**Kick-off: classroom quadcopter kit**

Schools that teach electronics and programming want a small quadcopter that pupils can finish, fly and repair themselves. We will build a mini quadcopter kit with a camera, at 5,000 a year.

**Flying**
- Flown from a pupil's phone, with no separate transmitter.
- 14 minutes on a charge without extra load.
- Lifts 45 g of experiments on top of its own equipment.
- Records at least 1080p video looking forward, with no part of the craft in the picture.

**Size and supply**
- Fits a storage bay 320 mm square and 70 mm high, ready to fly.
- No more than 130 g with battery and camera.
- 3.7 V nominal supply, which is what the schools' battery rules allow. It charges from an ordinary 5 V USB supply.

**Classroom use**
- Flown in halls and, in calm weather, in playgrounds. It will come down hard: allow for 24 N upward at one landing point.
- Pupils unplug the battery by its connector. Allow for a 15 N pull.
- Pupils do the last stage of assembly, and replace whatever wears out or runs down, with small hand tools. They must not need to solder or glue.
- It must be hard to fit a part on the wrong corner, and easy to see which way the craft points.

**Cost**
This is a middle-priced product. Schools buy class sets, so cost matters, but a craft that is scrapped after one bad landing is no bargain.

**Making**
We have an electronics bench and an assembly room. Outside we can use the usual trade suppliers: machine shops, moulders, printing services, sheet-metal and casting firms, composite and wire suppliers, board houses and component distributors.

Please come back with a layout, the load cases worked through, and an open list of what still has to be tested.

The designer's answer:

**1. What the brief asks of each corner**

At the mass limit the loaded craft weighs 130 + 45 = 175 g, so each rotor must hold up 0.43 N and have something left for control. The 24 N landing is 14 times that weight, on one corner. It sizes the frame; flight loads don't.

**2. Large, slow propellers**

For the same lift, ideal hover power is inversely proportional to propeller diameter. At 0.43 N a 65 mm propeller needs 3.1 W and a 135 mm one 1.5 W. With 14 minutes to find in a light battery, I take 135 mm.

The rotors sit 105 mm from the centre, 148.5 mm apart, which leaves 13.5 mm between discs. A 150 mm propeller with the same gap would still fit the bay, but it lengthens the landing lever on the boom by 13 %, where there is little to spare (section 4).

**3. A small motor needs a gear**

An 8.5 x 20 mm brushed coreless motor suits 3.7 V and needs only one transistor to drive it. It gives about 0.69 mN·m per ampere. Hover takes an estimated 3.5 mN·m at the rotor. Driven directly, that is 5 A per motor, more than half its blocked current of 8.8 A.

One spur stage of 12 and 65 teeth, 5.42 : 1, settles it:
- Hover: 3.5 / (0.69 x 5.42 x 0.88) = 1.1 A before the motor's own friction, at 4,800 rpm.
- Full throttle: 2.3 A gives 7.6 mN·m before the motor's own friction. I rate it at 7.

Module 0.3 puts the centres 11.55 mm apart, so motor and rotor shaft stand side by side. Twelve teeth would be undercut, so the pinion has a profile shift of +0.35 and the gear -0.35. Backlash is 0.1 mm.

The rotor shaft runs in two oil-filled bronze bushes, 15.2 mm apart. The gear loads the lower one with 0.89 N, or 0.22 MPa at 0.7 m/s, which is light work for such a bush. Ball bearings would add cost for nothing.

**4. Arms that survive the landing**

The foot is 83 mm beyond the hub's socket: 24 x 83 = 2,000 N·mm.
- **One-piece moulded frame:** an arm of glass-filled nylon needs 5.85 mm square to come down to 60 MPa. That more than doubles the arm's weight per length, and the frame needs a large mould.
- **Carbon tube, 3.5 mm square with a 2.5 mm bore:** the socket holds the rod with a couple of about 2,000 / 6 = 333 N. The tube's two thin walls then shear at 127 MPa, too much between fibres.
- **Solid 3.5 mm carbon rod:** 280 MPa in bending, which is easy, and 41 to 45 MPa in shear. I take this one, 60 mm long, bonded at both ends.

**5. The landing leg is the gear's cage**

The gear lies low, under the motor. A cage 24 mm across surrounds it and reaches the floor, so one moulding is bearing housing, motor holder, gear surround and foot. Separate legs would add four pieces.

A spoke 1.4 mm wide carries the landing from the cage to the column. It deepens from 1.9 to 3.8 mm and sees about 60 MPa if it works alone. Left at 1.9 mm it would see 230 MPa and break.

**6. The hub as a stack**

From the bottom: camera, hub floor, battery, controller, canopy. Battery and camera stay close to the middle.

The floor's two diagonals are 3.8 mm wide and 7.8 mm deep. At the end of their full depth the landing gives 24 x 99 / 38.5 = 62 MPa. Without the 4 mm below the floor it would be about 260 MPa.

The battery slides in from the rear under two padded lips, against a padded finger, and a sprung leaf catches it. A strap would be cheaper, but pupils lose straps. The bay takes pouches up to 29.2 x 6.8 x 75 mm.

The camera snaps under the hub with its lens tilted 6° down. The top edge of its 70 x 43° view passes about 1 mm under the nose.

**7. Parts that pupils change**

- **Motor:** pushed down to a close seat. Higher up, two beads in a slightly wider ring grip it, so it draws out by hand with its leads and plug. All four are alike, and spares come with the pinion on.
- **Propeller:** slips on a 3 mm shaft with a flat and takes one cross screw.
- **Right corner:** one raised bar marks a clockwise propeller and its hub arm, two bars an anticlockwise one. Marks can be overlooked, so clockwise shafts and propellers have the flat a quarter turn round. On a wrong pair the screw goes in at most 2.8 - 1.1 = 1.7 mm, then meets solid shaft with at least 4.3 of its 6 mm still outside. Clockwise propellers are black, anticlockwise ones white.
- **Heading:** front pods are white, rear ones black. Propellers in two colours for each hand could be swapped between front and rear, and an experiment can hide the canopy.
- **Experiments:** a hook-and-loop pad of 20 x 30 mm on the canopy's roof holds them; the hub has no free place for it. At 14 times its weight, as in the 24 N landing, a 45 g load pulls or presses with 6.2 N, only 0.01 MPa on the pad. Up to 50 mm square, experiments stay clear of the propellers.
- **Battery plug:** the socket is turned 12° outward so that fingers can draw the plug past the post.

**8. Electrics and leads**

One 1,200 mAh lithium pouch feeds a four-layer controller with Wi-Fi, inertial sensor, barometer and USB charger. Four silicone grommets carry the board. A spigot on each post takes the screw's clamping, so the grommets are squeezed by only 0.15 mm a side.

Each motor is held to 2.5 A, its plug's rating, and disarmed after half a second at that limit. The clockwise rotors' sockets have their poles swapped. Otherwise motors would have to be wired for one direction, and would still fit every corner. A boost converter keeps the camera and processor alive when the motors pull the cell down.

Motor leads run under the booms. Open clips 1.4 mm wide pinch each pair of 0.8 mm leads and keep them out of the propeller. No lead crosses a moving joint.

**9. How each piece is made**

- **Hub, PA6-GF30:** injection moulded, with four slides for the boom sockets. Openings in the floor let the mould reach the undersides of lips and catch. Posts are tapped afterwards.
- **Pods, PA6-GF30:** moulded in halves that part on the plane of symmetry, with cores from below, above and the boom's side. The mould runs in white and black.
- **Gear in acetal, pinion in PA6:** moulded, with teeth and bore in the same mould half so that they run true.
- **Propellers and canopy, ABS:** moulded. There is a propeller mould for each hand, and each runs in one colour.
- **Connector holder, PA6:** moulded.
- **Controller, FR4:** a four-layer board, etched, with its parts placed and soldered.
- **Rotor shafts, 23MnB4:** cold headed, knurled, cross-drilled, hardened, and ground on the journal. Anticlockwise ones are drilled through the flat, clockwise ones along it.
- **Bought:** rods, bushes, shims, motors, battery, camera, connectors, switch, grommets, foam, hook-and-loop pad and screws.

**10. Order of assembly**

1. Stick the foam pads into the hub, and the experiments' pad on the canopy.
2. Press two bushes into each pod. Drop in the shaft of the arm's hand, add the shim, and press on the gear from below.
3. Bond the booms into pods and hub on a flat jig, white pods in front. First try on each shaft a propeller with the hub arm's bars. It slips on a wrong shaft too, so a 0.9 mm pin must pass through the cross holes of both.
4. Solder the power socket's leads to the controller on the bench. Lay the controller on its posts, then screw on the socket in its holder.
5. Press on the pinions, push in the motors, clip in their leads and plug them in.
6. Fit the camera, then canopy and four screws.
7. Slide in the battery, leads first, and check each motor's direction.
8. Fit the propellers last.

For service the controller and power socket come off together, after the plugs, the four canopy screws and the holder's one.

**11. Check against the brief**

- **Bay 320 mm square, 70 mm high:** met as drawn, 284 mm over the discs and 63.7 mm to the top of the experiments' pad. The propeller guards still to come must fit in the 18 mm left on each side.
- **130 g:** not shown yet. I budget 109 g, and adding up the pieces as drawn gives about 117 g. That leaves 13 g for all the changes this section asks for, resized motors and battery among them, which are not added up yet. To be weighed.
- **14 minutes:** to be tested as drawn, missed at the full 130 g. In hover the motors are switched on for about 63 % of the time, so they take 4 x 1.1 x 0.63 = 2.8 A from the cell, and the electronics take about 0.9 A. 80 % of 1.2 Ah at these 3.7 A is 15.6 minutes, from which motor friction takes one or two. With 45 g aboard it draws 5.7 A and lasts about 10. At 130 g without load each motor takes 1.22 A for 67 % of the time. That makes 4 x 1.22 x 0.67 + 0.9 = 4.2 A, or 13.7 minutes even before friction, which the resized battery must make good.
- **45 g payload:** to be tested. Estimated thrust is 200 g at 3.7 V against 162 g, a ratio of only 1.23, so control will be soft late in the charge. The controller lands a loaded craft before then, at a cell voltage to be tested. The pad's hold, and control with the load on the roof, must be tried too.
- **24 N landing:** to be tested. The sections hold, but the hub's sharp corners may reach nearly 100 MPa, which is close for moist nylon, and the rod's shear margin is modest. Before release those corners must be rounded, and the rod's supplier must state its shear strength.
- **15 N plug pull:** missed until the holder is reworked for a stronger connector, which needs the sum again and a test. The holder as drawn takes it, with about 10 MPa of bending and 7 MPa of twist in its foot.
- **1080p:** met by the camera.
- **Clear view:** to be tested. It is clear on paper, but 1 mm at the nose is under 2° of lens angle. If the nose shows, the lens must tilt further down.
- **3.7 V and USB charging:** met. The cell gains 0.38 A, so a charge takes over three hours.
- **Phone control:** to be tested.
- **Pupils' assembly and repair without solder or glue:** met for steps 6 to 8, and for changing propellers, battery, camera and motors, whose spares come with the pinion on. Missed for worn gears and bushes, which are pressed in place. A broken boom is a workshop job, the price of a light joint. Screws must clamp the booms in the hub, so that pupils can swap whole arms; the clamp is still to be worked out, for the landing's 333 N on the rod. Arms differ by their shafts and by their pods' colour, so each clamp must also refuse every arm but its own.
- **Visible heading:** to be tested. The pods' colours show it from above and below, with or without an experiment on the roof; they must still be tried from flying distance.
- **Right corner:** met for propellers and motors. A wrong propeller slips on, but its screw stays at least 6 - 1.7 = 4.3 mm out. Any motor suits any corner, because the socket sets its direction. Its leads have at most 33 mm beyond the hub's clip, and the next socket is 40 mm away.
- **5,000 a year:** not shown. Moulding and cold heading suit it, but 20,000 arms a year must be bonded, and the jigs and hours for that are still to be worked out.
- **Cost:** not costed. Moulds, bought pieces and assembly must be priced before release.

Two more faults are open. The battery connector is rated at 3 A and carries 3.7 A in hover and 10 A in a burst, so its heating must be measured. The connector must be one rated for at least 4 x 2.5 + 0.9 = 10.9 A, more if the resized motors take it, and its holder reworked for the pull. Propellers and gears run unguarded, so classes need eye protection and a flying area, and playground grit can reach the teeth. As drawn, that misses the brief's use in halls and playgrounds. Rings must guard the propellers and covers the gears, out of the camera's view. At the full 130 g the loaded thrust ratio would be 200 / 175 = 1.14 and the flight shorter, so motors and battery must be sized again within that limit.

The model that follows still lacks the boom clamps, the stronger battery connector with its holder, the propeller guards and gear covers, and the resized motors and battery. What they are for is missed until they are worked out, and I won't release the model until all of them are in and the hub's sharp corners, which it still has, are rounded.

design.py (build123d, millimetres) builds the pieces and their assembly, and ends with product, the parts list, where each made piece names the folder of its shop programs. Its other words: bodies: what moves as one, the first standing still; joins: how the copies of a body hold; joints: a tree, each at 0 in the pose drawn; holds_by: the pair that keeps a setting, or hand, or load; couples: gears, screws, belts and cables; cables: drawn only; order: each copy with the way it comes from, and how far; show: about six seconds of the product at work; yearly: how many are made in a year; spec: the ratings, loads, sizes and flows of such a product; drives: what moves each axis; tools: tool points with their payload; balances: it walks, flies, swims or balances. Part 1 of 2:

FILE: design.py
"""Geared classroom quadcopter: four pods on carbon booms round a moulded hub. The nose points to -y."""

import functools
import math
from bisect import bisect_left
from itertools import accumulate

from build123d import *


DRAFT = 1
LEAN = math.tan(math.radians(DRAFT))
SHUT_OFF = 3  # the lean of faces along which a mould's halves shut on each other
SHUT_LEAN = math.tan(math.radians(SHUT_OFF))
LEAD_IN = 0.3
CRUSH, CRUSH_R = 0.1, 0.45  # height and radius of the beads that keep a push fit tight

# Layout
ARM = 105  # centre to rotor axis
ARMS = {"rear left": 45, "rear right": 135, "front right": 225, "front left": 315}
SIDES = [(1, 1), (-1, 1), (-1, -1), (1, -1)]  # signs of x and y, arm by arm
HANDS = [1, -1, 1, -1]  # 1: the rotor turns anticlockwise seen from above
BOOM, BOOM_LENGTH = 3.5, 60  # stock pultruded rod; solid, so that a 24 N landing shears it with 45 MPa at most in the hub's socket
BOOM_Z, BOOM_START, BOOM_CORNER = 31, 24, 0.2
BOOM_SOCKET = BOOM + 0.1  # the boom slides in to its stop, with a bond line of 0.05 for epoxy

# Spur stage, 5.42 : 1, which still runs with its centres 0.1 off
MODULE, GEAR_TEETH, PINION_TEETH = 0.3, 65, 12
SHIFT, DEDENDUM, PRESSURE_ANGLE = 0.35, 1.4, 20
GEAR_THINNING, PINION_THINNING = 0.07, 0.03  # together the backlash
RATIO = GEAR_TEETH / PINION_TEETH
MOTOR_X = -MODULE * (GEAR_TEETH + PINION_TEETH) / 2
GEAR_Z, GEAR_FACE, GEAR_WEB, GEAR_RIM_D = 20.5, 2, 0.9, 16.6
GEAR_HUB_D, GEAR_HUB_Z, GEAR_HUB_TOP = 4.2, 18.4, 22.8
GEAR_HOLES, GEAR_HOLE_D, GEAR_HOLE_R = 6, 2.6, 5.4
PINION_Z, PINION_FACE, PINION_BORE = 20, 3.1, 0.98

# 8520 coreless motor
MOTOR_D, MOTOR_LENGTH, MOTOR_SHAFT_D, MOTOR_CAP = 8.5, 20, 1, 1.2
MOTOR_Z = 24.3
MOTOR_KNURL_D, MOTOR_KNURL_LENGTH, MOTOR_KNURL_RIDGES = 1.08, 2, 8
MOTOR_BORE, MOTOR_MOUTH = MOTOR_D + 0.04, MOTOR_D + 0.12  # the seat centres the motor, and the wider ring springs on two beads, so that a worn motor is drawn out by hand

# Pod, about its rotor axis, +x outboard
CAGE_D, CAGE_WALL, CAGE_TOP = 24, 1.3, 25
RING_Z, FOOT_HEIGHT, STRUT_WIDTH, WINDOW_CORNER = 22.2, 2.7, 5, 0.7
CAGE_WINDOW = [(-1.5, RING_Z), (-4.3, 21.3), (-5.5, 18.6), (-4.4, 15.3), (-1.8, 11.7), (0.7, 7.2), (1.7, 4.2), (2.3, 3.1), (3.4, FOOT_HEIGHT)]  # x, z
CAGE_HEEL = [(-13, 18.2), (-10.6, 17.9), (-8.8, 16.5), (-6.8, 14.3), (-3.9, 10.4), (-1.6, 6), (-0.9, 2.6), (-0.3, 0.9), (1.2, 0)]  # x, z
SPOKE, SPOKE_HEIGHT, MAIN_SPOKE, BOSS_Z = 0.8, 1.3, 1.4, 23.3  # the main spoke runs along the boom and takes the landing
COLUMN_D, COLUMN_BORE, COLUMN_TOP, COLUMN_RIB = 5, 2.6, 42.5, 1
BOSS_D, BOSS_HEIGHT = 6.4, 3.4
SPOKE_ROOT = 3.8  # the main spoke deepens toward the column
HOLDER_D, BRIDGE_Z, BRIDGE_DEPTH, BRIDGE_RAIL = 10.4, 38, 2.1, 1
CRADLE_X, CRADLE_WIDTH = -6.3, 3  # the rib that bears on the motor's outboard side
PINION_ROOM_D, PINION_ROOM_Z = 5.3, 19.5
BLOCK_X, BLOCK_END, BLOCK_WIDTH, BLOCK_Z, BLOCK_TOP, BLOCK_WALL = -25.7, -15.7, 5.4, 20.8, 39, 0.9
SOCKET_X, SOCKET_HEIGHT = -30.7, 7.4
GLUE_WELL = 2.6  # behind the boom's stop
POCKET_CORNER, SOCKET_CORNER = 0.7, BOOM_CORNER + (BOOM_SOCKET - BOOM) / 2  # inside the block's two pockets, and in the boom's socket and glue well

# Open clips on pod and hub, into which a motor's two leads are pressed side by side
MOTOR_LEAD_D, GRIP_SQUEEZE = 0.8, 0.2  # the ribs pinch the leads' insulation
GRIP_GAP, GRIP_RIB, GRIP_HEIGHT, GRIP_LENGTH = 2 * MOTOR_LEAD_D - GRIP_SQUEEZE, 0.9, 1, 3
POD_GRIP_X, POD_GRIP_Z, HUB_GRIP_R = -23.8, 28.4, 31.4
LEAD_TURN_R, LEAD_RISE = 28.6, (24.6, 6.2)  # where the leads leave the arm, and where they rise beside it

# Rotor shaft and its bushes
BUSH_BORE, BUSH_D, BUSH_LENGTH = 2, 4, 2
BUSH_SEAT = BUSH_D - 0.02  # with three beads; shaft and shoulder shut the bush in
SHAFT_D, COLLAR_D, JOURNAL_D, KNURL_D = 3, 3.6, BUSH_BORE - 0.04, 1.6  # the propeller stops on the collar
FLAT_X = SHAFT_D / 2 - 0.4  # a flat drives the propeller and turns its screw hole to the shaft's
FLAT_TURN = {1: 0, -1: 90}  # by hand, so that the cross screw refuses a propeller of the wrong one
GEAR_BORE = KNURL_D - 0.06
SHIM_BORE, SHIM_D, SHIM = 2.05, 4, 0.2  # leaves 0.3 of end float; a thicker shim takes it up

# Propeller
PROP_D, PROP_TOP = 135, 57
PROP_HUB_D, PROP_HUB_Z, PROP_PLAY = 6.6, 46, 0.05  # it slips on and off by hand
PROP_BORE = SHAFT_D + PROP_PLAY
BLADE = [(6.3, 3), (5.3, PROP_D / 2), (-5.6, PROP_D / 2), (-13, 15), (-5.6, 4.6)]  # ahead of the blade's axis, along it
BLADE_CORNER, BLADE_SLOPE, BLADE_BLEND = 1.5, 0.13, 7
BLADE_CAMBER, BLADE_THICK, BLADE_EDGE = (0.006, 0.024), (1.5, 1), 0.7  # root, tip
CROSS_Z, CROSS_SCREW_D, CROSS_SCREW_LENGTH, CROSS_SEAT = 49.5, 1.2, 6, 2.8  # cross screw
CROSS_HEAD_D, CROSS_PILOT, CROSS_HOLE = 2.3, 0.95, 1.4
MARKS = {-1: 1, 1: 2}
MARK_WIDTH, MARK_HEIGHT, MARK_PITCH, BLADE_MARK, BLADE_MARK_LENGTH, HUB_MARK_R = 1, 0.3, 2.4, (1.5, 13), 6, 28

# Battery and camera
CELL_WIDTH, CELL_THICK, CELL_FRONT = 28.5, 6.2, -46.3
CELL_LENGTH = 74
CELL_SIDE_PLAY, CELL_TOP_PLAY, CELL_END_PLAY = 0.45, 1, 1.5  # the bay takes a pouch of up to 29.2 x 6.8 x 75
LIP_PAD, LIP_PAD_WIDTH, NOSE_PAD = 1.5, 2, 2  # foam takes up that play
CAMERA_WIDTH, CAMERA_LENGTH, CAMERA_THICK, CAMERA_Y = 20, 28.6, 9, -5
LENS_D, LENS_LENGTH, LENS_DROP, LENS_TILT = 7, 2.5, 5, 6  # its 70 x 43 degree view passes under the nose

# Hub
HUB_Z, FLOOR_Z, RIB = 27, 30.8, 1.8
DIAGONAL, SIDE_WALL, SIDE_WALL_TOP = 3.8, 2.8, 33.6  # the ribs that carry the arms
KEEL_Z, KEEL_FLAT, KEEL_END = 23, 17, 27  # the diagonals go on below the floor, and run out under the sockets
HUB_REACH, HUB_SOCKET_WIDTH, HUB_SOCKET_TOP, HUB_SOCKET_ROOT, HUB_SOCKET_TAPER = 33, 6.2, 34.5, 18.6, 6
CHANNEL = CELL_WIDTH / 2 + CELL_SIDE_PLAY
FRAME = CHANNEL + RIB / 2  # centre lines of the square of ribs
POST, POST_D, POST_TOP, POST_RIB_TOP, POST_BLEND = 20.5, 5.2, 45.3, 41, 0.3
POST_R = POST * math.sqrt(2)
TAP_D, TAP_DRILL, TAP_DEPTH, DRILL_DEPTH, CORE_DEPTH = 2, 1.6, 8.8, 10.2, 13.4  # from the spigot's top
NOSE_Y, NOSE_WIDTH, NOSE_TOP, NOSE_ROOT, NOSE_WEB, NOSE_HOLE_D = -52, 4.4, 36.5, (19.3, -23), 1, 13
STOP_Y = CELL_FRONT - CELL_END_PLAY
LIP_X, LIP_LENGTH, LIP_THICK, LIP_RAMP, LIP_RISE = 12.3, 17, 1.2, 6, 2.4  # over the battery's edges, with a ramp at the rear
LIP_Z = FLOOR_Z + CELL_THICK + CELL_TOP_PLAY
LIP_TOP = LIP_Z + LIP_RISE
LIP_WINDOW = LIP_LENGTH + 0.3 + 2 * SHUT_LEAN * (LIP_TOP - HUB_Z)  # the floor's opening under each lip
CHEEK, CHEEK_THICK = 17, 2.2  # the lips' cheeks run out on the sockets
TONGUE_WIDTH, TONGUE_THICK, TONGUE_ROOT, TONGUE_END, TONGUE_Z = 6, 1, 8.5, 35, FLOOR_Z - 1.2  # battery catch
CATCH_Y, CATCH, CATCH_CREST, CATCH_ROUND = CELL_FRONT + CELL_LENGTH + 0.1, 1.6, 2, 0.4  # it bears on the sliding pouch with 2 N
GUARD_GAP, GUARD_DROP = 1, 0.8  # a rail on each side carries the battery, and stops the finger that presses the catch
GUARD_X = TONGUE_WIDTH / 2 + GUARD_GAP + RIB / 2
HOOK_WIDTH, HOOK_THICK, BARB, LUG_X, LUG_WIDTH, LUG_HEIGHT = 5.5, 1.2, 0.6, 7.5, 1.6, 2  # camera mount
HOOK_X, HOOK_Z = CAMERA_WIDTH / 2 + 0.05, KEEL_Z - CAMERA_THICK - 0.15
HOOK_LEAN = LEAN * (HUB_Z - HOOK_Z)
HOOK_RIB = HOOK_THICK + 0.4

# Power connector, at the sizes of a JST RCY pair, and its holder, about the connector's axis at the holder's middle
RCY_WIDTH, RCY_HEIGHT, RCY_WALL, RCY_PITCH = 4.2, 7.2, 0.7, 2.5
RCY_SOCKET, RCY_PLUG_IN, RCY_PLUG_OUT = 18, 7, 7
RCY_AT, RCY_TURN = (23, -6.2, 37.5), 12  # turned outward, so that a full-size plug is gripped and drawn past the post
INLET = Pos(RCY_AT) * Rot(0, 0, RCY_TURN)
CLIP_LENGTH, CLIP_X, CLIP_HEIGHT = 4, (-4.6, 3.2), 10
CLIP_LIP, RCY_FRONT, RCY_STOP = 0.55, -1.2, 1.4  # the socket lies between a lip of the holder and a stop of the hub
RCY_REAR = RCY_FRONT + RCY_SOCKET
FOOT_WIDTH, FOOT_DEPTH, FOOT_PLAY, FOOT_HOLE = 2.8, 2.6, 0.1, 1.4  # the holder's foot, screwed from below
FOOT_X, FOOT_Z, FOOT_SCREW_Z = CLIP_X[0] + FOOT_WIDTH / 2, -CLIP_HEIGHT / 2 - FOOT_DEPTH, HUB_Z - RCY_AT[2]

# Controller, on four grommets
DAMPER_D, DAMPER_WAIST, DAMPER_BORE = 5.2, 4, 3  # a spigot on each post fills the bore and takes the screw's load
DAMPER_FLANGE, DAMPER_SQUEEZE = 0.7, 0.15  # as fitted, and what the screw has pressed out of it
BOARD_Z, BOARD_THICK = POST_TOP + DAMPER_FLANGE, 1
BOARD_TOP = BOARD_Z + BOARD_THICK
BOARD_X, BOARD_Y, BOARD_EAR_Y, BOARD_CORNER, BOARD_NOOK = 19, 23.4, 17.6, 2, 1
JACK_MOUTH, JACK_DEPTH, JACK_HEIGHT, JACK_PITCH, JACK_WALL = 18.6, 4.2, 3.4, 1.25, 0.5  # Molex PicoBlade sockets
MOTOR_JACK_Y, CAMERA_JACK_Y, PLUG_IN, PLUG_OUT, PLUG_GRIP = 13, 8, 3, 0.9, 0.04
POWER_PADS, POWER_PAD_HOLE = [(10.2, 8.6), (5.6, 8.6)], 1.15  # plus, minus
SWITCH_X, SWITCH_SIZE, SWITCH_KNOB, SWITCH_TRAVEL = -16.6, (2.6, 6.7, 1.4), (1.5, 1.3, 0.8), 1.5  # C&K PCM12 slide switch
BAROMETER_AT, BAROMETER, FOAM = (11, -2.5), (3.4, 5.2, 1.2), (6.4, 6.2, 3)  # foam keeps the rotors' wash off the sensor
SCREW_LENGTH, SCREW_HEAD_D, SCREW_HEAD, SCREW_KEY = 10, 3.8, 2, 1.5  # ISO 4762

# Canopy. Rows: y; half width at the rim; half width and height of the shoulder; of the roof's edge; crown
CANOPY = [
    (-35.8, 4, 3.8, 48.2, 3.2, 49, 0.1),
    (-35, 8.8, 8.6, 48.8, 7.9, 49.8, 0.1),
    (-32.5, 13.3, 13, 50.4, 12, 52.2, 0.2),
    (-29, 16.2, 15.8, 52.4, 14, 55.2, 0.3),
    (-23, 17.2, 16.6, 54.8, 14, 59.5, 0.5),
    (-17, 17.3, 16.6, 56.3, 14, 61.3, 0.6),
    (-6, 17.4, 16.6, 57.2, 14.2, 61.9, 0.7),
    (8, 17.3, 16.4, 57.6, 14.2, 61.3, 0.7),
    (22, 16.2, 15.5, 57.3, 13.4, 60, 0.6),
    (34, 14, 13.4, 56.3, 12, 58.5, 0.5),
    (44, 11.5, 11, 55.4, 10.2, 56.9, 0.3),
    (46.5, 10, 9.6, 55.1, 8.8, 56.3, 0.2),
]
CANOPY_WALL, CANOPY_NOSE_Z, CANOPY_TAIL_Y, CANOPY_TAIL_Z, CANOPY_END_DRAFT = 1.1, 46, 26, 54.6, 3
DENT_Y, DENT_WIDTH, DENT = 3, 3.5, 0.55  # finger hollow in each flank
RIM_Z = BOARD_TOP + DAMPER_FLANGE
EAR_D, EAR_THICK, EAR_HOLE, GUSSET, GUSSET_TOP = 4.6, 2, 2.4, 0.9, 55
NOTCH_WIDTH, NOTCH_TOP = 8.6, 51.2
SWITCH_NOTCH_WIDTH, SWITCH_NOTCH_TOP = 15.4, 49.4  # it bares the switch and the light on each side of it
PAYLOAD_PAD, PAYLOAD_BOND = (20, 30, 1), 0.02  # hook-and-loop pad for experiments, on the roof

POWER_LEAD_D, CAMERA_LEAD_D, CAMERA_LEAD_Y = 1.4, 1.6, 5

UP = (Align.CENTER, Align.CENTER, Align.MIN)
DOWN = (Align.CENTER, Align.CENTER, Align.MAX)


def turned(profile):
    """A solid of revolution about z, from (radius, z) corners."""
    with BuildPart() as part:
        with BuildSketch(Plane.XZ):
            Polygon(*profile, align=None)
        revolve(axis=Axis.Z)
    return part.part


def drafted(x, y, z, length, width, height, angle=0):
    """A block on z, centred on x, y, that narrows upward (downward for a negative height)."""
    with BuildPart() as part:
        with BuildSketch(Plane.XY.offset(z)):
            with Locations((x, y)):
                Rectangle(length, width, rotation=angle)
        with BuildSketch(Plane.XY.offset(z + height)):
            with Locations((x, y)):
                Rectangle(length - 2 * LEAN * abs(height), width - 2 * LEAN * abs(height), rotation=angle)
        loft(ruled=True)
    return part.part


def rib(a, b, width=RIB, top=FLOOR_Z):
    """A drafted rib of the hub from a to b."""
    angle = math.degrees(math.atan2(b[1] - a[1], b[0] - a[0]))
    return drafted((a[0] + b[0]) / 2, (a[1] + b[1]) / 2, HUB_Z, math.dist(a, b), width, top - HUB_Z, angle)


def across(profile, half):
    """An (x, z) profile drawn out to both sides of y = 0, with draft."""
    with BuildPart() as part:
        with BuildSketch(Plane.XZ):
            Polygon(*profile, align=None)
        extrude(amount=half, taper=DRAFT, both=True)
    return part.part


def bead(start, way, length):
    """A crush bead that rises from nothing at start."""
    with BuildPart() as part:
        with Locations(Plane(origin=start, z_dir=way)):
            add(turned([(0, 0), (CRUSH_R - 2 * CRUSH, 0), (CRUSH_R, 1.2), (CRUSH_R, length), (0, length)]))
    return part.part


def lengthwise(profile, x0, x1):
    """A (y, z) profile drawn out from x0 to x1."""
    with BuildPart() as part:
        with BuildSketch(Plane.YZ.offset(x0)):
            Polygon(*profile, align=None)
        extrude(amount=x1 - x0, dir=(1, 0, 0))
    return part.part


def lead_grip():
    """Two ribs along x that stand on z = 0, with a lead-in between their tops."""
    inner, outer = GRIP_GAP / 2, GRIP_GAP / 2 + GRIP_RIB
    with BuildPart() as grip:
        add(lengthwise([(inner, -0.2), (outer, -0.2), (outer, GRIP_HEIGHT), (inner + LEAD_IN, GRIP_HEIGHT), (inner, GRIP_HEIGHT - LEAD_IN)], -GRIP_LENGTH / 2, GRIP_LENGTH / 2))
        mirror(about=Plane.XZ)
    return grip.part


def bush_beads(mouth_z, way):
    """Three beads in a bush's seat."""
    return [Rot(0, 0, 120 * k) * bead((BUSH_D / 2 - CRUSH + CRUSH_R, 0, mouth_z + way * LEAD_IN), (0, 0, way), BUSH_LENGTH) for k in range(3)]


def along_x(stations, corner=0):
    """A ruled solid through rectangles (x, width, height, z of the middle), with round corners if a radius is given."""
    with BuildPart() as part:
        for x, width, height, z in stations:
            with BuildSketch(Plane.YZ.offset(x)) as section:
                with Locations((0, z)):
                    Rectangle(width, height)
                if corner:
                    fillet(section.vertices(), corner)
        loft(ruled=True)
    return part.part


def pocket(stations):
    """The room in a blind pocket along x, with round corners and a round floor edge."""
    with BuildPart() as room:
        add(along_x(stations))
        fillet(room.edges().group_by(Axis.X)[-1] + room.edges().group_by(Axis.X)[1], POCKET_CORNER)
    return room.part


# ---------------------------------------------------------------- pod


def cage_cutter(curve, way, y_from, far_x, far_z, corner=0):
    """One side's steel for an opening in the cage: the curve, closed through far_x and far_z, and growing with y. corner rounds its tip."""
    faces, tip = [], [(y_from + 0.3 * corner, 0.3 * corner), (y_from + corner, 0)] if corner else []
    for y, short in [(y_from, corner), *tip, (CAGE_D / 2 + 1, 0)]:
        grow = y * LEAN * 1.2 - short
        edge = Edge.make_spline([(x, y, z) for x, z in curve], [Vector(t[0], 0, t[1]).normalized() for t in way], scale=False)
        spots = [edge.position_at(k / 24) + edge.tangent_at(k / 24).cross(Vector(0, -grow, 0)) for k in range(25)]
        first, last = spots[0], spots[-1]
        if far_z is None:
            corners = [(far_x, y, last.Z), (far_x, y, first.Z)]
        else:
            corners = [(last.X + 1, y, far_z), (far_x, y, far_z), (far_x, y, first.Z)]
        path = [last, *corners, first]
        faces.append(Wire([Edge.make_spline(spots, parameters=list(range(25))), *(Edge.make_line(a, b) for a, b in zip(path, path[1:]))]))
    return Solid.make_loft(faces, ruled=True)


@functools.cache
def pod_outside():
    """The pod as the two mould halves form it, before the three cores."""
    cage_r, column_r, boss_r, holder_r = CAGE_D / 2, COLUMN_D / 2, BOSS_D / 2, HOLDER_D / 2
    bridge_rise = COLUMN_TOP - 0.1 - BRIDGE_DEPTH - BRIDGE_Z
    with BuildPart() as bridge:
        with BuildSketch(Plane.XY.offset(BRIDGE_Z - 1)):
            Polygon(*bridge_flanks(0), align=None)
            with Locations((MOTOR_X, 0)):
                Circle(holder_r)
        extrude(amount=COLUMN_TOP - BRIDGE_Z + 2)
        start = MOTOR_X - holder_r - 0.5
        add(across([(start, BRIDGE_Z), (0.5, BRIDGE_Z + bridge_rise), (0.5, BRIDGE_Z + bridge_rise + BRIDGE_DEPTH), (start, BRIDGE_Z + BRIDGE_DEPTH)], holder_r + 1), mode=Mode.INTERSECT)
    with BuildPart() as pod:
        # cage, with the motor's seat let into its top ring
        Cylinder(cage_r, CAGE_TOP + 1, align=UP)
        with Locations((MOTOR_X, 0, 0)):
            add(turned([(0, BOSS_Z - 0.3), (holder_r, BOSS_Z + 0.2), (holder_r, CAGE_TOP + 1), (0, CAGE_TOP + 1)]))
        add(across([(-20, -1), (20, -1), (20, CAGE_TOP + 0.2), (-20, CAGE_TOP + 0.2)], cage_r + 1), mode=Mode.INTERSECT)
        for cutter in (cage_cutter(CAGE_WINDOW, ((-1, 0), (1, 0)), STRUT_WIDTH / 2, cage_r + 1, None, WINDOW_CORNER), cage_cutter(CAGE_HEEL, ((1, 0), (1, -0.2)), 0, -20, -1)):
            add([cutter, cutter.mirror(Plane.XZ)], mode=Mode.SUBTRACT)
        # column with a bearing boss at each end, and its two ribs
        low, high = BOSS_Z + BOSS_HEIGHT, COLUMN_TOP - BOSS_HEIGHT
        add(turned([(0, BOSS_Z), (boss_r, BOSS_Z), (boss_r, low), (column_r, low + 0.7), (column_r, high - 0.7), (boss_r, high), (boss_r, COLUMN_TOP - 0.1), (BUSH_D / 2, COLUMN_TOP), (0, COLUMN_TOP)]))
        with Locations((0, 0, low - 1)):
            Box(BOSS_D - 0.2, COLUMN_RIB, high - low + 2, align=UP)
        add(across([(0, CAGE_TOP), (cage_r - CAGE_WALL, CAGE_TOP), (cage_r - CAGE_WALL, CAGE_TOP + 0.2), (boss_r - 0.4, BOSS_Z + SPOKE_ROOT), (0, BOSS_Z + SPOKE_ROOT)], MAIN_SPOKE / 2))
        # motor holder: bridge, outboard cradle, and the block that is its inboard cradle
        add(bridge.part)
        with Locations((CRADLE_X, 0, CAGE_TOP - 0.5)):
            Box(2, CRADLE_WIDTH, BRIDGE_Z + bridge_rise - CAGE_TOP + 0.5, align=(Align.MAX, Align.CENTER, Align.MIN))
        inner = MOTOR_X - 2
        add(across([(BLOCK_X, BLOCK_Z), (BLOCK_END, BLOCK_Z), (BLOCK_END, BOSS_Z + 0.5), (inner, BOSS_Z + 0.5), (inner, BLOCK_TOP), (BLOCK_X, BLOCK_TOP)], BLOCK_WIDTH / 2))
        taper = 2 * LEAN * (BLOCK_X - SOCKET_X)
        add(along_x([(SOCKET_X, BLOCK_WIDTH - 0.1 - taper / 2, SOCKET_HEIGHT - taper, BOOM_Z), (BLOCK_X + 0.1, BLOCK_WIDTH - 0.02, SOCKET_HEIGHT, BOOM_Z)]))
        with Locations(Location((POD_GRIP_X, BLOCK_WIDTH / 2, POD_GRIP_Z), (-90, 0, 0))):
            add(lead_grip())
    return pod.part


def bridge_flanks(inset):
    """Corners of the straight rails that run from the motor's ring to the column's upper boss."""
    big, small = HOLDER_D / 2 - 0.05 - inset, BOSS_D / 2 - 0.05 - inset
    sine = (big - small) / -MOTOR_X
    cosine = math.sqrt(1 - sine**2)
    return [(MOTOR_X + big * sine, big * cosine), (MOTOR_X + big * sine, -big * cosine), (small * sine - 0.6, -small * cosine), (small * sine - 0.6, small * cosine)]


@functools.cache
def pod_cores():
    """The hollows that open downward, upward and toward the boom."""
    inner_r, seat_r, bore_r = CAGE_D / 2 - CAGE_WALL, BUSH_SEAT / 2, COLUMN_BORE / 2
    middle, above = (BOSS_Z + COLUMN_TOP) / 2, COLUMN_TOP + 3
    waist_r = bore_r - LEAN * (middle - BOSS_Z - BUSH_LENGTH) * 0.6
    with BuildPart() as below:
        add(turned([(0, -1), (inner_r, -1), (inner_r - 0.6 * LEAN * (CAGE_TOP + 1.3), CAGE_TOP + 0.3), (0, CAGE_TOP + 0.3)]))
        with BuildSketch(Plane.XY.offset(CAGE_TOP + 0.2 - SPOKE_HEIGHT)):
            Rectangle(SPOKE, CAGE_D + 2)
        extrude(amount=3, mode=Mode.SUBTRACT)
        with BuildSketch(Plane.XY.offset(BOSS_Z)):
            Rectangle(CAGE_D + 2, MAIN_SPOKE)
            Circle(BOSS_D / 2)
            with Locations((MOTOR_X, 0)):
                Circle(HOLDER_D / 2)
            with Locations((CRADLE_X - 1, 0)):
                Rectangle(2, CRADLE_WIDTH)
        extrude(amount=3, mode=Mode.SUBTRACT)
        add(turned([(0, BOSS_Z - 1), (seat_r + 0.2, BOSS_Z - 1), (seat_r + 0.2, BOSS_Z), (seat_r, BOSS_Z + LEAD_IN), (seat_r, BOSS_Z + BUSH_LENGTH), (bore_r, BOSS_Z + BUSH_LENGTH), (waist_r, middle), (0, middle)]))
        add(bush_beads(BOSS_Z, 1), mode=Mode.SUBTRACT)
    with BuildPart() as top:
        add(turned([(0, middle), (waist_r, middle), (bore_r, COLUMN_TOP - BUSH_LENGTH), (seat_r, COLUMN_TOP - BUSH_LENGTH), (seat_r, COLUMN_TOP - LEAD_IN), (seat_r + 0.2, COLUMN_TOP), (seat_r + 0.2, above), (0, above)]))
        add(bush_beads(COLUMN_TOP, -1), mode=Mode.SUBTRACT)
        with Locations((MOTOR_X, 0, 0)):
            room_r, mouth_r = PINION_ROOM_D / 2, MOTOR_MOUTH / 2
            add(turned([(0, PINION_ROOM_Z), (room_r - 0.1, PINION_ROOM_Z), (room_r, MOTOR_Z), (MOTOR_BORE / 2, MOTOR_Z), (mouth_r, BRIDGE_Z), (mouth_r, above), (0, above)]))
        ring_top = BRIDGE_Z + BRIDGE_DEPTH + 0.6
        add([bead((MOTOR_X, s * (MOTOR_D / 2 - CRUSH + CRUSH_R), ring_top), (0, 0, -1), ring_top - MOTOR_Z) for s in (1, -1)], mode=Mode.SUBTRACT)
        with BuildSketch(Plane.XY.offset(BRIDGE_Z)):
            Polygon(*bridge_flanks(BRIDGE_RAIL), align=None)
            with Locations((MOTOR_X, 0)):
                Circle(CRADLE_X - MOTOR_X + 0.3, mode=Mode.SUBTRACT)
            Circle(BOSS_D / 2 + 0.1, mode=Mode.SUBTRACT)
        extrude(amount=above - BRIDGE_Z)
    with BuildPart() as side:
        stop, back, out = BOOM_START + BOOM_LENGTH - ARM, BLOCK_END - 1.3, SOCKET_X - 1
        mouth = BOOM_SOCKET + LEAD_IN
        add(along_x([(out, mouth, mouth, BOOM_Z), (SOCKET_X, mouth, mouth, BOOM_Z), (SOCKET_X + 2 * LEAD_IN, BOOM_SOCKET, BOOM_SOCKET, BOOM_Z), (stop, BOOM_SOCKET, BOOM_SOCKET, BOOM_Z)], SOCKET_CORNER))
        add(along_x([(stop, GLUE_WELL, BOOM - 0.2, BOOM_Z), (back, GLUE_WELL - 0.15, BOOM - 0.35, BOOM_Z)], SOCKET_CORNER))
        width, taper = BLOCK_WIDTH - 2 * BLOCK_WALL, 2 * LEAN * (back - BLOCK_X)
        for z0, z1 in ((BLOCK_Z + BLOCK_WALL, BOOM_Z - SOCKET_HEIGHT / 2 - 0.2), (BOOM_Z + SOCKET_HEIGHT / 2 + 0.2, BLOCK_TOP - BLOCK_WALL)):
            add(pocket([(BLOCK_X - 0.5, width, z1 - z0, (z0 + z1) / 2), (back, width - taper, z1 - z0 - taper, (z0 + z1) / 2)]))
    return below.part, top.part, side.part


def make_pod():
    with BuildPart() as pod:
        add(pod_outside())
        for core in pod_cores():
            add(core, mode=Mode.SUBTRACT)
    return pod.part


# ---------------------------------------------------------------- gears, shaft and motor


def involute(teeth, shift, thinning, phase):
    """A spur gear's outline, with a tooth centred phase pitches from +x."""
    alpha = math.radians(PRESSURE_ANGLE)
    pitch_r = MODULE * teeth / 2
    base_r, tip_r, root_r = pitch_r * math.cos(alpha), pitch_r + MODULE * (1 + shift), pitch_r - MODULE * (DEDENDUM - shift)
    thickness = MODULE * (math.pi / 2 + 2 * shift * math.tan(alpha)) - thinning
    start_r = max(base_r, root_r + 0.3 * MODULE)

    def spot(r, tooth, side):
        pressure = math.acos(min(base_r / r, 1))
        half = thickness / 2 / pitch_r + math.tan(alpha) - alpha - math.tan(pressure) + pressure
        angle = 2 * math.pi * (tooth + phase) / teeth + side * half
        return r * math.cos(angle), r * math.sin(angle)

    flank = [start_r + (tip_r - start_r) * f for f in (0, 0.15, 0.4, 0.7, 1)]
    with BuildSketch() as outline:
        with BuildLine():
            for k in range(teeth):
                for side in (-1, 1):
                    Spline([spot(r, k, side) for r in flank])
                Line(spot(tip_r, k, -1), spot(tip_r, k, 1))
                ThreePointArc(spot(start_r, k, 1), spot(root_r, k + 0.5, 0), spot(start_r, k + 1, -1))
        make_face()
    return outline.sketch


def make_gear():
    teeth = involute(GEAR_TEETH, -SHIFT, GEAR_THINNING, (GEAR_TEETH + 1) % 2 / 2)
    hub_r, bore_r, rim_r, top = GEAR_HUB_D / 2, GEAR_BORE / 2, GEAR_RIM_D / 2, GEAR_Z + GEAR_FACE
    recess = (GEAR_FACE - GEAR_WEB) / 2
    with BuildPart() as gear:
        with BuildSketch(Plane.XY.offset(GEAR_Z)):
            add(teeth)
        extrude(amount=GEAR_FACE)
        for face, way in ((GEAR_Z, 1), (top, -1)):
            add(turned([(0, face), (rim_r, face), (rim_r - 0.2, face + way * recess), (0, face + way * recess)]), mode=Mode.SUBTRACT)
        add(turned([(0, GEAR_HUB_Z), (hub_r - 0.1, GEAR_HUB_Z), (hub_r, GEAR_Z + GEAR_FACE / 2), (hub_r - 0.05, GEAR_HUB_TOP), (0, GEAR_HUB_TOP)]))
        add(turned([(0, GEAR_HUB_Z), (bore_r, GEAR_HUB_Z), (bore_r, GEAR_HUB_TOP - LEAD_IN), (bore_r + 0.08, GEAR_HUB_TOP), (0, GEAR_HUB_TOP)]), mode=Mode.SUBTRACT)
        with Locations((0, 0, GEAR_Z)), PolarLocations(GEAR_HOLE_R, GEAR_HOLES):
            Cylinder(GEAR_HOLE_D / 2, GEAR_FACE, align=UP, mode=Mode.SUBTRACT)
    return gear.part


def make_pinion():
    teeth, bore_r = involute(PINION_TEETH, SHIFT, PINION_THINNING, 0), PINION_BORE / 2
    with BuildPart() as pinion:
        with BuildSketch():
            add(teeth)
        extrude(amount=PINION_FACE)
        add(turned([(0, 0), (bore_r, 0), (bore_r, PINION_FACE - LEAD_IN), (bore_r + 0.1, PINION_FACE), (0, PINION_FACE)]), mode=Mode.SUBTRACT)
    return pinion.part


def shaft_profile(stock=0):
    """Radius and z round the rotor shaft; stock is left on the journal for grinding."""
    knurl_r, journal_r, collar_r, pin_r = KNURL_D / 2, JOURNAL_D / 2 + stock, COLLAR_D / 2, SHAFT_D / 2
    return [(0, GEAR_HUB_Z), (knurl_r - 0.15, GEAR_HUB_Z), (knurl_r, GEAR_HUB_Z + LEAD_IN), (knurl_r, GEAR_HUB_TOP), (journal_r, GEAR_HUB_TOP),
            (journal_r, COLUMN_TOP), (collar_r, COLUMN_TOP), (collar_r, PROP_HUB_Z), (pin_r, PROP_HUB_Z), (pin_r, PROP_TOP - LEAD_IN), (pin_r - 0.15, PROP_TOP), (0, PROP_TOP)]


def flat_cutter():
    """What the flat takes off the shaft above its collar."""
    with BuildPart() as cutter:
        with Locations((FLAT_X, 0, PROP_HUB_Z)):
            Box(SHAFT_D, SHAFT_D, PROP_TOP - PROP_HUB_Z, align=(Align.MIN, Align.CENTER, Align.MIN))
    return cutter.part


def rotor_shaft(hand):
    with BuildPart() as shaft:
        add(turned(shaft_profile()))
        add(Rot(0, 0, FLAT_TURN[hand]) * flat_cutter(), mode=Mode.SUBTRACT)
        with Locations((0, 0, CROSS_Z)):
            Cylinder(CROSS_HOLE / 2, 2 * SHAFT_D, rotation=(0, 90, 0), mode=Mode.SUBTRACT)
    return shaft.part


def make_rotor_shaft_ccw():
    return rotor_shaft(1)


def make_rotor_shaft_cw():
    return rotor_shaft(-1)


def make_bush():
    with BuildPart() as bush:
        Cylinder(BUSH_D / 2, BUSH_LENGTH, align=UP)
        Hole(BUSH_BORE / 2)
        chamfer(bush.edges().filter_by(GeomType.CIRCLE), 0.1)
    return bush.part


def make_shim():
    with BuildPart() as shim:
        Cylinder(SHIM_D / 2, SHIM, align=UP)
        Hole(SHIM_BORE / 2)
    return shim.part


def make_motor():
    """Steel shell and brush cap; the shaft leaves at z = 0, downward."""
    r, cap = MOTOR_D / 2, MOTOR_LENGTH - MOTOR_CAP
    with BuildPart() as motor:
        add(turned([(0, 0), (r - LEAD_IN, 0), (r, LEAD_IN), (r, cap), (r - 0.3, cap), (r - 0.3, MOTOR_LENGTH), (0, MOTOR_LENGTH)]))
        Cylinder(MOTOR_SHAFT_D / 2 + 0.02, cap, align=UP, mode=Mode.SUBTRACT)
    return motor.part


def make_motor_shaft():
    with BuildPart() as shaft:
        with Locations((0, 0, PINION_Z - MOTOR_Z)):
            Cylinder(MOTOR_SHAFT_D / 2, MOTOR_Z - PINION_Z + MOTOR_LENGTH - MOTOR_CAP - 0.05, align=UP)
        chamfer(shaft.edges().filter_by(GeomType.CIRCLE), 0.1)
        with BuildSketch(Plane.XY.offset(PINION_Z - MOTOR_Z + LEAD_IN)):
            with PolarLocations(MOTOR_KNURL_D / 2 - 0.1, MOTOR_KNURL_RIDGES):
                RegularPolygon(0.1, 4)
        extrude(amount=MOTOR_KNURL_LENGTH)
    return shaft.part


# ---------------------------------------------------------------- propellers


def blade_height(x, y, face):
    """z of the anticlockwise propeller's upper face (1), mean surface (0) or lower face (-1)."""
    out, hand = min(abs(y) / (PROP_D / 2), 1), -math.tanh(y / BLADE_BLEND)
    camber, thick = (root + (tip - root) * out for root, tip in (BLADE_CAMBER, BLADE_THICK))
    thick = BLADE_EDGE + (thick - BLADE_EDGE) * math.exp(-((x / (6.5 - 2 * out)) ** 2))
    return PROP_TOP - BLADE_THICK[0] / 2 + hand * BLADE_SLOPE * x - camber * x * x + face * thick / 2


def blade_sheet(hand, half, reach, upper, lower):
    """The twisted sheet between two of the blade's surfaces; a lower of None runs down past the hub."""
    sections = []
    for k in range(-17, 18):
        y, xs = reach * k / 17, [half * j / 6 for j in range(-6, 7)]
        over = [Vector(x, y, blade_height(hand * x, y, upper)) for x in xs]
        under = [Vector(x, y, PROP_HUB_Z - 30 if lower is None else blade_height(hand * x, y, lower)) for x in xs]
        curves = [Edge.make_spline(spots, parameters=list(range(13))) for spots in (over, under)]
        sections.append(Wire([curves[0], Edge.make_line(over[-1], under[-1]), curves[1], Edge.make_line(under[0], over[0])]))
    return Solid.make_loft(sections)


@functools.cache
def propeller_outside(hand):
    """Blades and hub; hand is 1 for anticlockwise seen from above, -1 for clockwise."""
    corners = [(way * hand * ahead, -way * along) for way in (1, -1) for ahead, along in BLADE]
    hub_r, hub_top = PROP_HUB_D / 2, PROP_TOP - BLADE_THICK[0] / 2
    with BuildPart() as propeller:
        with BuildSketch(Plane.XY.offset(PROP_HUB_Z)) as plan:
            Polygon(*corners[::-hand], align=None)
            fillet(plan.vertices(), BLADE_CORNER)
        extrude(amount=PROP_TOP - PROP_HUB_Z + 3)
        add(blade_sheet(hand, 15, PROP_D / 2 + 1, 1, -1), mode=Mode.INTERSECT)
        add(turned([(0, PROP_HUB_Z), (hub_r - 0.4, PROP_HUB_Z), (hub_r - 0.1, PROP_HUB_Z + LEAD_IN), (hub_r + 0.1, hub_top), (0, hub_top)]))
        for k in range(MARKS[hand]):
            x, y = hand * BLADE_MARK[0], -hand * (BLADE_MARK[1] + k * MARK_PITCH)
            spots = [(x + BLADE_MARK_LENGTH * j / 4, blade_height(hand * (x + BLADE_MARK_LENGTH * j / 4), y, 1)) for j in range(-2, 3)]
            with BuildSketch(Plane.XZ.offset(-y)):
                with BuildLine():
                    crest, root = (Spline([(u, z + rise) for u, z in spots]) for rise in (MARK_HEIGHT, -MARK_HEIGHT))
                    Line(crest @ 0, root @ 0)
                    Line(crest @ 1, root @ 1)
                make_face()
            extrude(amount=MARK_WIDTH / 2, both=True)
    return propeller.part


def propeller_cores(hand=1):
    """The shaft's bore with its flat, and the cross screw's counterbore and pilot."""
    r, out, flat = PROP_BORE / 2, PROP_HUB_D / 2 + 1, FLAT_X + PROP_PLAY / 2
    with BuildPart() as bore:
        add(turned([(0, PROP_HUB_Z), (r + 0.1, PROP_HUB_Z), (r, PROP_HUB_Z + LEAD_IN), (r, PROP_TOP + 1), (0, PROP_TOP + 1)]))
        with BuildSketch(Plane.XZ):
            Polygon((flat + 0.1, PROP_HUB_Z), (out, PROP_HUB_Z), (out, PROP_TOP + 1), (flat, PROP_TOP + 1), (flat, PROP_HUB_Z + LEAD_IN), align=None)
        extrude(amount=out, both=True, mode=Mode.SUBTRACT)
    head_r = CROSS_HEAD_D / 2 + 0.1
    cross = turned([(0, -out), (CROSS_PILOT / 2, -out), (CROSS_PILOT / 2, CROSS_SEAT), (head_r, CROSS_SEAT), (head_r, out), (0, out)])
    return Rot(0, 0, FLAT_TURN[hand]) * bore.part, cross.moved(Location((0, 0, CROSS_Z), (0, 90, 0)))


def propeller(hand):
    with BuildPart() as part:
        add(propeller_outside(hand))
        for core in propeller_cores(hand):
            add(core, mode=Mode.SUBTRACT)
    return part.part


def make_propeller_ccw():
    return propeller(1)


def make_propeller_cw():
    return propeller(-1)


# ---------------------------------------------------------------- hub and booms


def boom_core():
    """The hub's socket for a boom, on the arm along +x."""
    mouth = BOOM_SOCKET + LEAD_IN
    return along_x([(BOOM_START, BOOM_SOCKET, BOOM_SOCKET, BOOM_Z), (HUB_REACH - 2 * LEAD_IN - 0.1, BOOM_SOCKET, BOOM_SOCKET, BOOM_Z), (HUB_REACH - 0.1, mouth, mouth, BOOM_Z), (HUB_REACH + 1, mouth, mouth, BOOM_Z)])


def lip_line(rise=0, past=0):
    """y and z along a battery lip's underside, from its front to the top of its ramp."""
    end = LIP_LENGTH / 2
    return [(-end - past, LIP_Z + rise), (end - LIP_RAMP, LIP_Z + rise), (end + past, LIP_Z + rise + LIP_RISE * (1 + past / LIP_RAMP))]


def lip_core(side):
    """The way up from below to the underside of a battery lip; its three open sides lean as shut-offs."""
    line = lip_line(past=1)
    with BuildPart() as core:
        for z in (HUB_Z, POST_TOP):
            x0, x1 = LIP_X - 0.05 - SHUT_LEAN * (LIP_TOP - z), CHANNEL + 0.5 - LEAN * (z - HUB_Z)
            with BuildSketch(Plane.XY.offset(z)):
                with Locations((side * (x0 + x1) / 2, 0)):
                    Rectangle(x1 - x0, LIP_WINDOW - 2 * SHUT_LEAN * (z - HUB_Z))
        loft(ruled=True)
        add(lengthwise([(line[0][0], HUB_Z), *line, (line[-1][0], HUB_Z)], -POST, POST), mode=Mode.INTERSECT)
    return core.part


def tongue_core():
    """The way up from below to the underside of the battery's catch."""
    end = TONGUE_END + 2
    return drafted(0, (TONGUE_ROOT + end) / 2, HUB_Z, TONGUE_WIDTH + 2 * GUARD_GAP + 0.2, end - TONGUE_ROOT, TONGUE_Z - HUB_Z)


def battery_catch():
    """A leaf just under the floor: its ramp lets the battery in, its round crest slides under the pouch, and its step keeps it."""
    top, crest = TONGUE_Z + TONGUE_THICK, FLOOR_Z + CATCH
    with BuildPart() as catch:
        with BuildSketch(Plane.YZ) as side:
            Polygon((DIAGONAL / 2, TONGUE_Z), (TONGUE_END, TONGUE_Z), (TONGUE_END, top - 0.2), (CATCH_Y + CATCH_CREST, crest), (CATCH_Y, crest), (CATCH_Y, top), (DIAGONAL / 2, top), align=None)
            fillet(side.vertices().group_by(Axis.Y)[-1], CATCH_ROUND)
        extrude(amount=TONGUE_WIDTH / 2, both=True)
    return catch.part


def nose_finger():
    """The battery's forward stop, with round edges."""
    with BuildPart() as finger:
        add(rib((0, NOSE_Y), (0, STOP_Y), NOSE_WIDTH, NOSE_TOP))
        fillet([edge for edge in finger.edges() if edge.center().Z > HUB_Z], 0.4)
    return finger.part


def hook_taper(low):
    """What lies between the camera hooks' sides, from the floor down to low; they lean as shut-offs."""
    root, end = HOOK_WIDTH / 2, HOOK_WIDTH / 2 - SHUT_LEAN * (HUB_Z - low)
    return lengthwise([(-end, low), (end, low), (root, HUB_Z), (-root, HUB_Z)], -FRAME, FRAME)


def camera_hook():
    """The snap hook on the +x side."""
    tip = HOOK_Z - 1.8
    with BuildPart() as hook:
        with BuildSketch(Plane.XZ):
            Polygon((HOOK_X + HOOK_LEAN, HUB_Z), (HOOK_X, HOOK_Z), (HOOK_X - BARB, HOOK_Z), (HOOK_X - BARB, HOOK_Z - 0.4), (HOOK_X + 0.3, tip), (HOOK_X + HOOK_THICK - 0.05, tip), (HOOK_X + HOOK_LEAN + HOOK_THICK, HUB_Z), align=None)
        extrude(amount=HOOK_WIDTH, both=True)
        add(hook_taper(tip), mode=Mode.INTERSECT)
    return hook.part


def hub_arm():
    """A boom's socket with its post, on the arm along +x; it narrows into the diagonal."""
    half, neck = HUB_SOCKET_WIDTH / 2, HUB_SOCKET_ROOT - HUB_SOCKET_TAPER
    post_r, foot = POST_D / 2, HUB_SOCKET_TOP + POST_BLEND
    with BuildPart() as arm:
        with BuildSketch(Plane.XY.offset(HUB_Z)):
            Polygon((neck, -DIAGONAL / 2 + 0.1), (HUB_SOCKET_ROOT, -half), (HUB_REACH, -half), (HUB_REACH, half), (HUB_SOCKET_ROOT, half), (neck, DIAGONAL / 2 - 0.1), align=None)
        extrude(amount=HUB_SOCKET_TOP - HUB_Z, taper=DRAFT)
        with Locations((POST_R, 0, 0)):
            add(turned([(0, HUB_SOCKET_TOP), (post_r + POST_BLEND, HUB_SOCKET_TOP), (post_r, foot), (post_r - LEAN * (POST_TOP - foot), POST_TOP),
                        (DAMPER_BORE / 2, POST_TOP), (DAMPER_BORE / 2 - LEAN * (RIM_Z - POST_TOP), RIM_Z), (0, RIM_Z)]))
        add(drafted((BOOM_START + 0.3 + POST_R) / 2, 0, HUB_SOCKET_TOP, POST_R - BOOM_START - 0.3, RIB, POST_RIB_TOP - HUB_SOCKET_TOP))
        with Locations(Location((HUB_GRIP_R, 0, HUB_Z), (180, 0, 0))):
            add(lead_grip())
    return arm.part


def keel():
    """What lies below the floor of the diagonal along x."""
    with BuildPart() as part:
        with BuildSketch(Plane.XZ):
            Polygon((-KEEL_END, HUB_Z), (-KEEL_FLAT, KEEL_Z), (KEEL_FLAT, KEEL_Z), (KEEL_END, HUB_Z), align=None)
        extrude(amount=DIAGONAL, both=True)
        add(drafted(0, 0, HUB_Z, 2 * HUB_REACH, DIAGONAL, KEEL_Z - HUB_Z - 1), mode=Mode.INTERSECT)
    return part.part

@functools.cache
def hub_moulding():
    """The hub as it leaves the mould, before its posts are tapped."""
    arm, diagonal_keel = hub_arm(), keel()
    guard_drop = lengthwise([(CATCH_Y - 2, FLOOR_Z + 0.1), (CATCH_Y + 1, FLOOR_Z - GUARD_DROP), (TONGUE_END + 2, FLOOR_Z - GUARD_DROP), (TONGUE_END + 2, FLOOR_Z + 0.1)], -CHANNEL / 2, CHANNEL / 2)
    with BuildPart() as lips:
        for s in (1, -1):
            add(rib((s * (CHANNEL + CHEEK_THICK / 2), -POST), (s * (CHANNEL + CHEEK_THICK / 2), POST), CHEEK_THICK, POST_TOP))
            add(drafted(s * (LIP_X + FRAME) / 2, 0, LIP_Z, FRAME - LIP_X, LIP_LENGTH, POST_TOP - LIP_Z))
        add(lengthwise([(-CHEEK, FLOOR_Z), (-CHEEK, HUB_SOCKET_TOP), *lip_line(LIP_THICK, 1), (CHEEK, HUB_SOCKET_TOP), (CHEEK, FLOOR_Z)], -POST, POST), mode=Mode.INTERSECT)
    with BuildPart() as hub:
        # four sockets with their posts, cut back to the battery's channel, and each marked with its rotor's hand
        with PolarLocations(0, 4, start_angle=45):
            add(arm)
        add(drafted(0, 0, POST_TOP, 2 * (CHANNEL + LEAN * (POST_TOP - HUB_Z)), 80, FLOOR_Z - POST_TOP), mode=Mode.SUBTRACT)
        for angle, (sx, sy), hand in zip(ARMS.values(), SIDES, HANDS):
            for k in range(MARKS[hand]):
                add(Rot(0, 0, angle) * drafted(HUB_MARK_R + k * MARK_PITCH, sx * sy * HUB_SOCKET_WIDTH / 2, HUB_Z, MARK_WIDTH, 2 * MARK_HEIGHT, HUB_SOCKET_TOP - HUB_Z - 0.3))
        # floor: two deep diagonals, the side walls, and a rib across the front
        with PolarLocations(0, 2, start_angle=45, angular_range=180):
            add(diagonal_keel)
        add(rib((-FRAME, -FRAME), (FRAME, -FRAME)))
        for s in (1, -1):
            add(rib((-FRAME, -s * FRAME), (FRAME, s * FRAME), DIAGONAL))
            add(rib((s * (CHANNEL + SIDE_WALL / 2), 1.6 - FRAME), (s * (CHANNEL + SIDE_WALL / 2), FRAME - 1.6), SIDE_WALL, SIDE_WALL_TOP))
            # rail beside the catch, and its brace
            add(rib((s * GUARD_X, GUARD_X), (s * GUARD_X, TONGUE_END + 1)))
            add(rib((s * GUARD_X, FRAME), (s * FRAME, FRAME)))
            # rib over the camera's hook, tied to the side wall, and the lugs at the camera's ends
            x = s * (HOOK_X + HOOK_LEAN + HOOK_RIB / 2)
            add(rib((x, -abs(x)), (x, abs(x)), HOOK_RIB))
            for end in (1, -1):
                add(rib((x, end * (LIP_WINDOW + RIB) / 2), (s * FRAME, end * (LIP_WINDOW + RIB) / 2), RIB + 0.6))
            for x, end in ((GUARD_X + 0.1, 1), (LUG_X, -1)):
                add(drafted(s * x, CAMERA_Y + end * (CAMERA_LENGTH / 2 + RIB), HUB_Z, LUG_WIDTH, 2 * RIB - 0.2, KEEL_Z - LUG_HEIGHT - HUB_Z))
            add(rib((s * 1.1, NOSE_Y + 0.7), (s * NOSE_ROOT[0], NOSE_ROOT[1])))
        with PolarLocations(0, 2):
            add(camera_hook())
        # battery lips on their cheeks
        add(lips.part)
        add([lip_core(1), lip_core(-1)], mode=Mode.SUBTRACT)
        # nose: web, and the finger that stops the battery
        with BuildSketch(Plane.XY.offset(HUB_Z)):
            Polygon((0, NOSE_Y + 1), NOSE_ROOT, (FRAME, -FRAME), (-FRAME, -FRAME), (-NOSE_ROOT[0], NOSE_ROOT[1]), align=None)
            with Locations((0, NOSE_ROOT[1] - 4)):
                Circle(NOSE_HOLE_D / 2, mode=Mode.SUBTRACT)
        extrude(amount=NOSE_WEB)
        add(nose_finger())
        # tail: the catch on its root, between the rails
        add(rib((0, DIAGONAL / 2), (0, TONGUE_ROOT + 1), 2 * GUARD_X, TONGUE_Z))
        add([guard_drop, tongue_core()], mode=Mode.SUBTRACT)
        add(battery_catch())
        # bracket with a pocket for the connector holder's foot, and the stop behind the power socket
        inlet = Pos(*RCY_AT[:2]) * Rot(0, 0, RCY_TURN)
        add(inlet * rib((CLIP_X[0] - 2.2, 0), (CLIP_X[0] + FOOT_WIDTH + 1.3, 0), CLIP_LENGTH + 2.6, RCY_AT[2] - CLIP_HEIGHT / 2 - 0.2))
        with Locations(INLET * Pos(FOOT_X, 0, FOOT_Z)):
            Box(FOOT_WIDTH + 2 * FOOT_PLAY, CLIP_LENGTH + 2 * FOOT_PLAY, FOOT_DEPTH, align=UP, mode=Mode.SUBTRACT)
            Cylinder(FOOT_HOLE / 2, FOOT_Z - FOOT_SCREW_Z, align=DOWN, mode=Mode.SUBTRACT)
        add(inlet * rib((-RCY_WIDTH / 2 - 1, RCY_REAR + RIB / 2), (RCY_WIDTH / 4, RCY_REAR + RIB / 2), top=RCY_AT[2] - RCY_HEIGHT / 2 + RCY_STOP))
        # boom sockets and the cored posts
        with PolarLocations(0, 4, start_angle=45):
            add(boom_core(), mode=Mode.SUBTRACT)
        with Locations((0, 0, RIM_Z)), GridLocations(2 * POST, 2 * POST, 2, 2):
            Cone(TAP_DRILL / 2 - 0.15, TAP_DRILL / 2 - 0.05, CORE_DEPTH, align=DOWN, mode=Mode.SUBTRACT)
    return hub.part


def make_hub():
    with BuildPart() as hub:
        add(hub_moulding())
        with Locations((0, 0, RIM_Z)), GridLocations(2 * POST, 2 * POST, 2, 2):
            Hole(TAP_D / 2, TAP_DEPTH)
            Hole(TAP_DRILL / 2, DRILL_DEPTH)
    return hub.part


def make_boom():
    with BuildPart() as boom:
        with BuildSketch(Plane.YZ):
            RectangleRounded(BOOM, BOOM, BOOM_CORNER)
        extrude(amount=BOOM_LENGTH)
    return boom.part


def foot_pilot():
    """The pilot hole in the connector holder's foot."""
    with BuildPart() as pilot:
        with Locations((FOOT_X, 0, FOOT_SCREW_Z)):
            Cylinder(CROSS_PILOT / 2, CROSS_SCREW_LENGTH + 0.55, align=UP)
    return pilot.part


def make_connector_holder():
    """A frame round the power socket, on a foot; its front lip keeps the socket when the plug is pulled. It parts at y = 0."""
    (x0, x1), top, heel = CLIP_X, CLIP_HEIGHT / 2, CLIP_X[0] + FOOT_WIDTH
    with BuildPart() as holder:
        with BuildSketch(Plane.XZ) as frame:
            Polygon((x0, FOOT_Z + LEAD_IN), (x0 + LEAD_IN, FOOT_Z), (heel - LEAD_IN, FOOT_Z), (heel, FOOT_Z + LEAD_IN), (heel, -top), (x1, -top), (x1, top), (x0, top), align=None)
            fillet([v for v in frame.vertices() if v.X > x1 - 0.1 or v.Y > top - 0.1], 0.4)
            Rectangle(RCY_WIDTH - 2 * CLIP_LIP, RCY_HEIGHT - 2 * CLIP_LIP, mode=Mode.SUBTRACT)
        extrude(amount=CLIP_LENGTH / 2, both=True)
        with Locations((0, RCY_FRONT, 0)):
            Box(RCY_WIDTH - 0.04, CLIP_LENGTH, RCY_HEIGHT - 0.04, align=(Align.CENTER, Align.MIN, Align.CENTER), mode=Mode.SUBTRACT)
        add(foot_pilot(), mode=Mode.SUBTRACT)
    return holder.part


# ---------------------------------------------------------------- canopy


def canopy_row(y):
    """The canopy's sizes at y, on smooth curves through its rows."""
    k = max(0, min(len(CANOPY) - 2, sum(row[0] <= y for row in CANOPY) - 1))

    def slope(i, column):
        rates = [(b[column] - a[column]) / (b[0] - a[0]) for a, b in zip(CANOPY[max(i - 1, 0):i + 1], CANOPY[max(i - 1, 0) + 1:i + 2])]
        return rates[0] if len(rates) == 1 else 2 * rates[0] * rates[1] / sum(rates) if rates[0] * rates[1] > 0 else 0

    a, b = CANOPY[k], CANOPY[k + 1]
    step = b[0] - a[0]
    t = (y - a[0]) / step
    row = [(1 + 2 * t) * (1 - t) ** 2 * a[c] + t * (1 - t) ** 2 * step * slope(k, c) + t * t * (3 - 2 * t) * b[c] + t * t * (t - 1) * step * slope(k + 1, c) for c in range(1, 7)]
    row[0] -= DENT * math.exp(-(((y - DENT_Y) / DENT_WIDTH) ** 2))
    return row


@functools.cache
def canopy_body(wall):
    """The canopy's outer body, or with a wall the room inside it: flanks, bevelled shoulders and a crowned roof."""
    front, rear, sections = CANOPY[0][0] + wall, CANOPY[-1][0] - wall, []
    fine = [front + (rear - front) * k / 2000 for k in range(2001)]
    run = [0, *accumulate(math.hypot(b - a, canopy_row(b)[0] - canopy_row(a)[0]) for a, b in zip(fine, fine[1:]))]
    for k in range(37):
        y = fine[min(bisect_left(run, run[-1] * k / 36), 2000)]
        row, ahead = canopy_row(y), canopy_row(y + 0.01)
        inset = [wall * math.hypot(1, (b - a) / 0.01) for a, b in zip(row, ahead)]
        rim, shoulder, shoulder_z, roof, roof_z = row[0] - inset[0], row[1] - inset[1], row[2] - 0.45 * inset[4], row[3] - 0.6 * inset[3], row[4] - inset[4]
        shoulder_z, roof, low = min(shoulder_z, roof_z - 0.6), min(roof, shoulder - 0.5), CANOPY_NOSE_Z - 1 - wall
        tilt = math.tan(math.radians(CANOPY_END_DRAFT)) * (front + rear - 2 * y) / (rear - front)
        spot = lambda x, z: Vector(x, y + tilt * (z - CANOPY_NOSE_Z), z)
        halves = []
        for s in (1, -1):
            foot, knee, eave, peak = spot(s * rim, low), spot(s * shoulder, shoulder_z), spot(s * roof, roof_z), spot(0, roof_z + 2 * row[5])
            blend = 0.2 * (eave - knee).length
            toward = lambda a, b: a + (b - a).normalized() * blend
            halves.append((foot, toward(knee, foot), knee, toward(knee, eave), toward(eave, knee), eave, toward(eave, peak)))
        edges = [Edge.make_bezier(halves[0][6], peak, halves[1][6]), Edge.make_line(halves[1][0], halves[0][0])]
        for p in halves:
            edges += [Edge.make_line(p[0], p[1]), Edge.make_bezier(*p[1:4]), Edge.make_line(p[3], p[4]), Edge.make_bezier(*p[4:7])]
        sections.append(Wire(edges))
    return Solid.make_loft(sections)
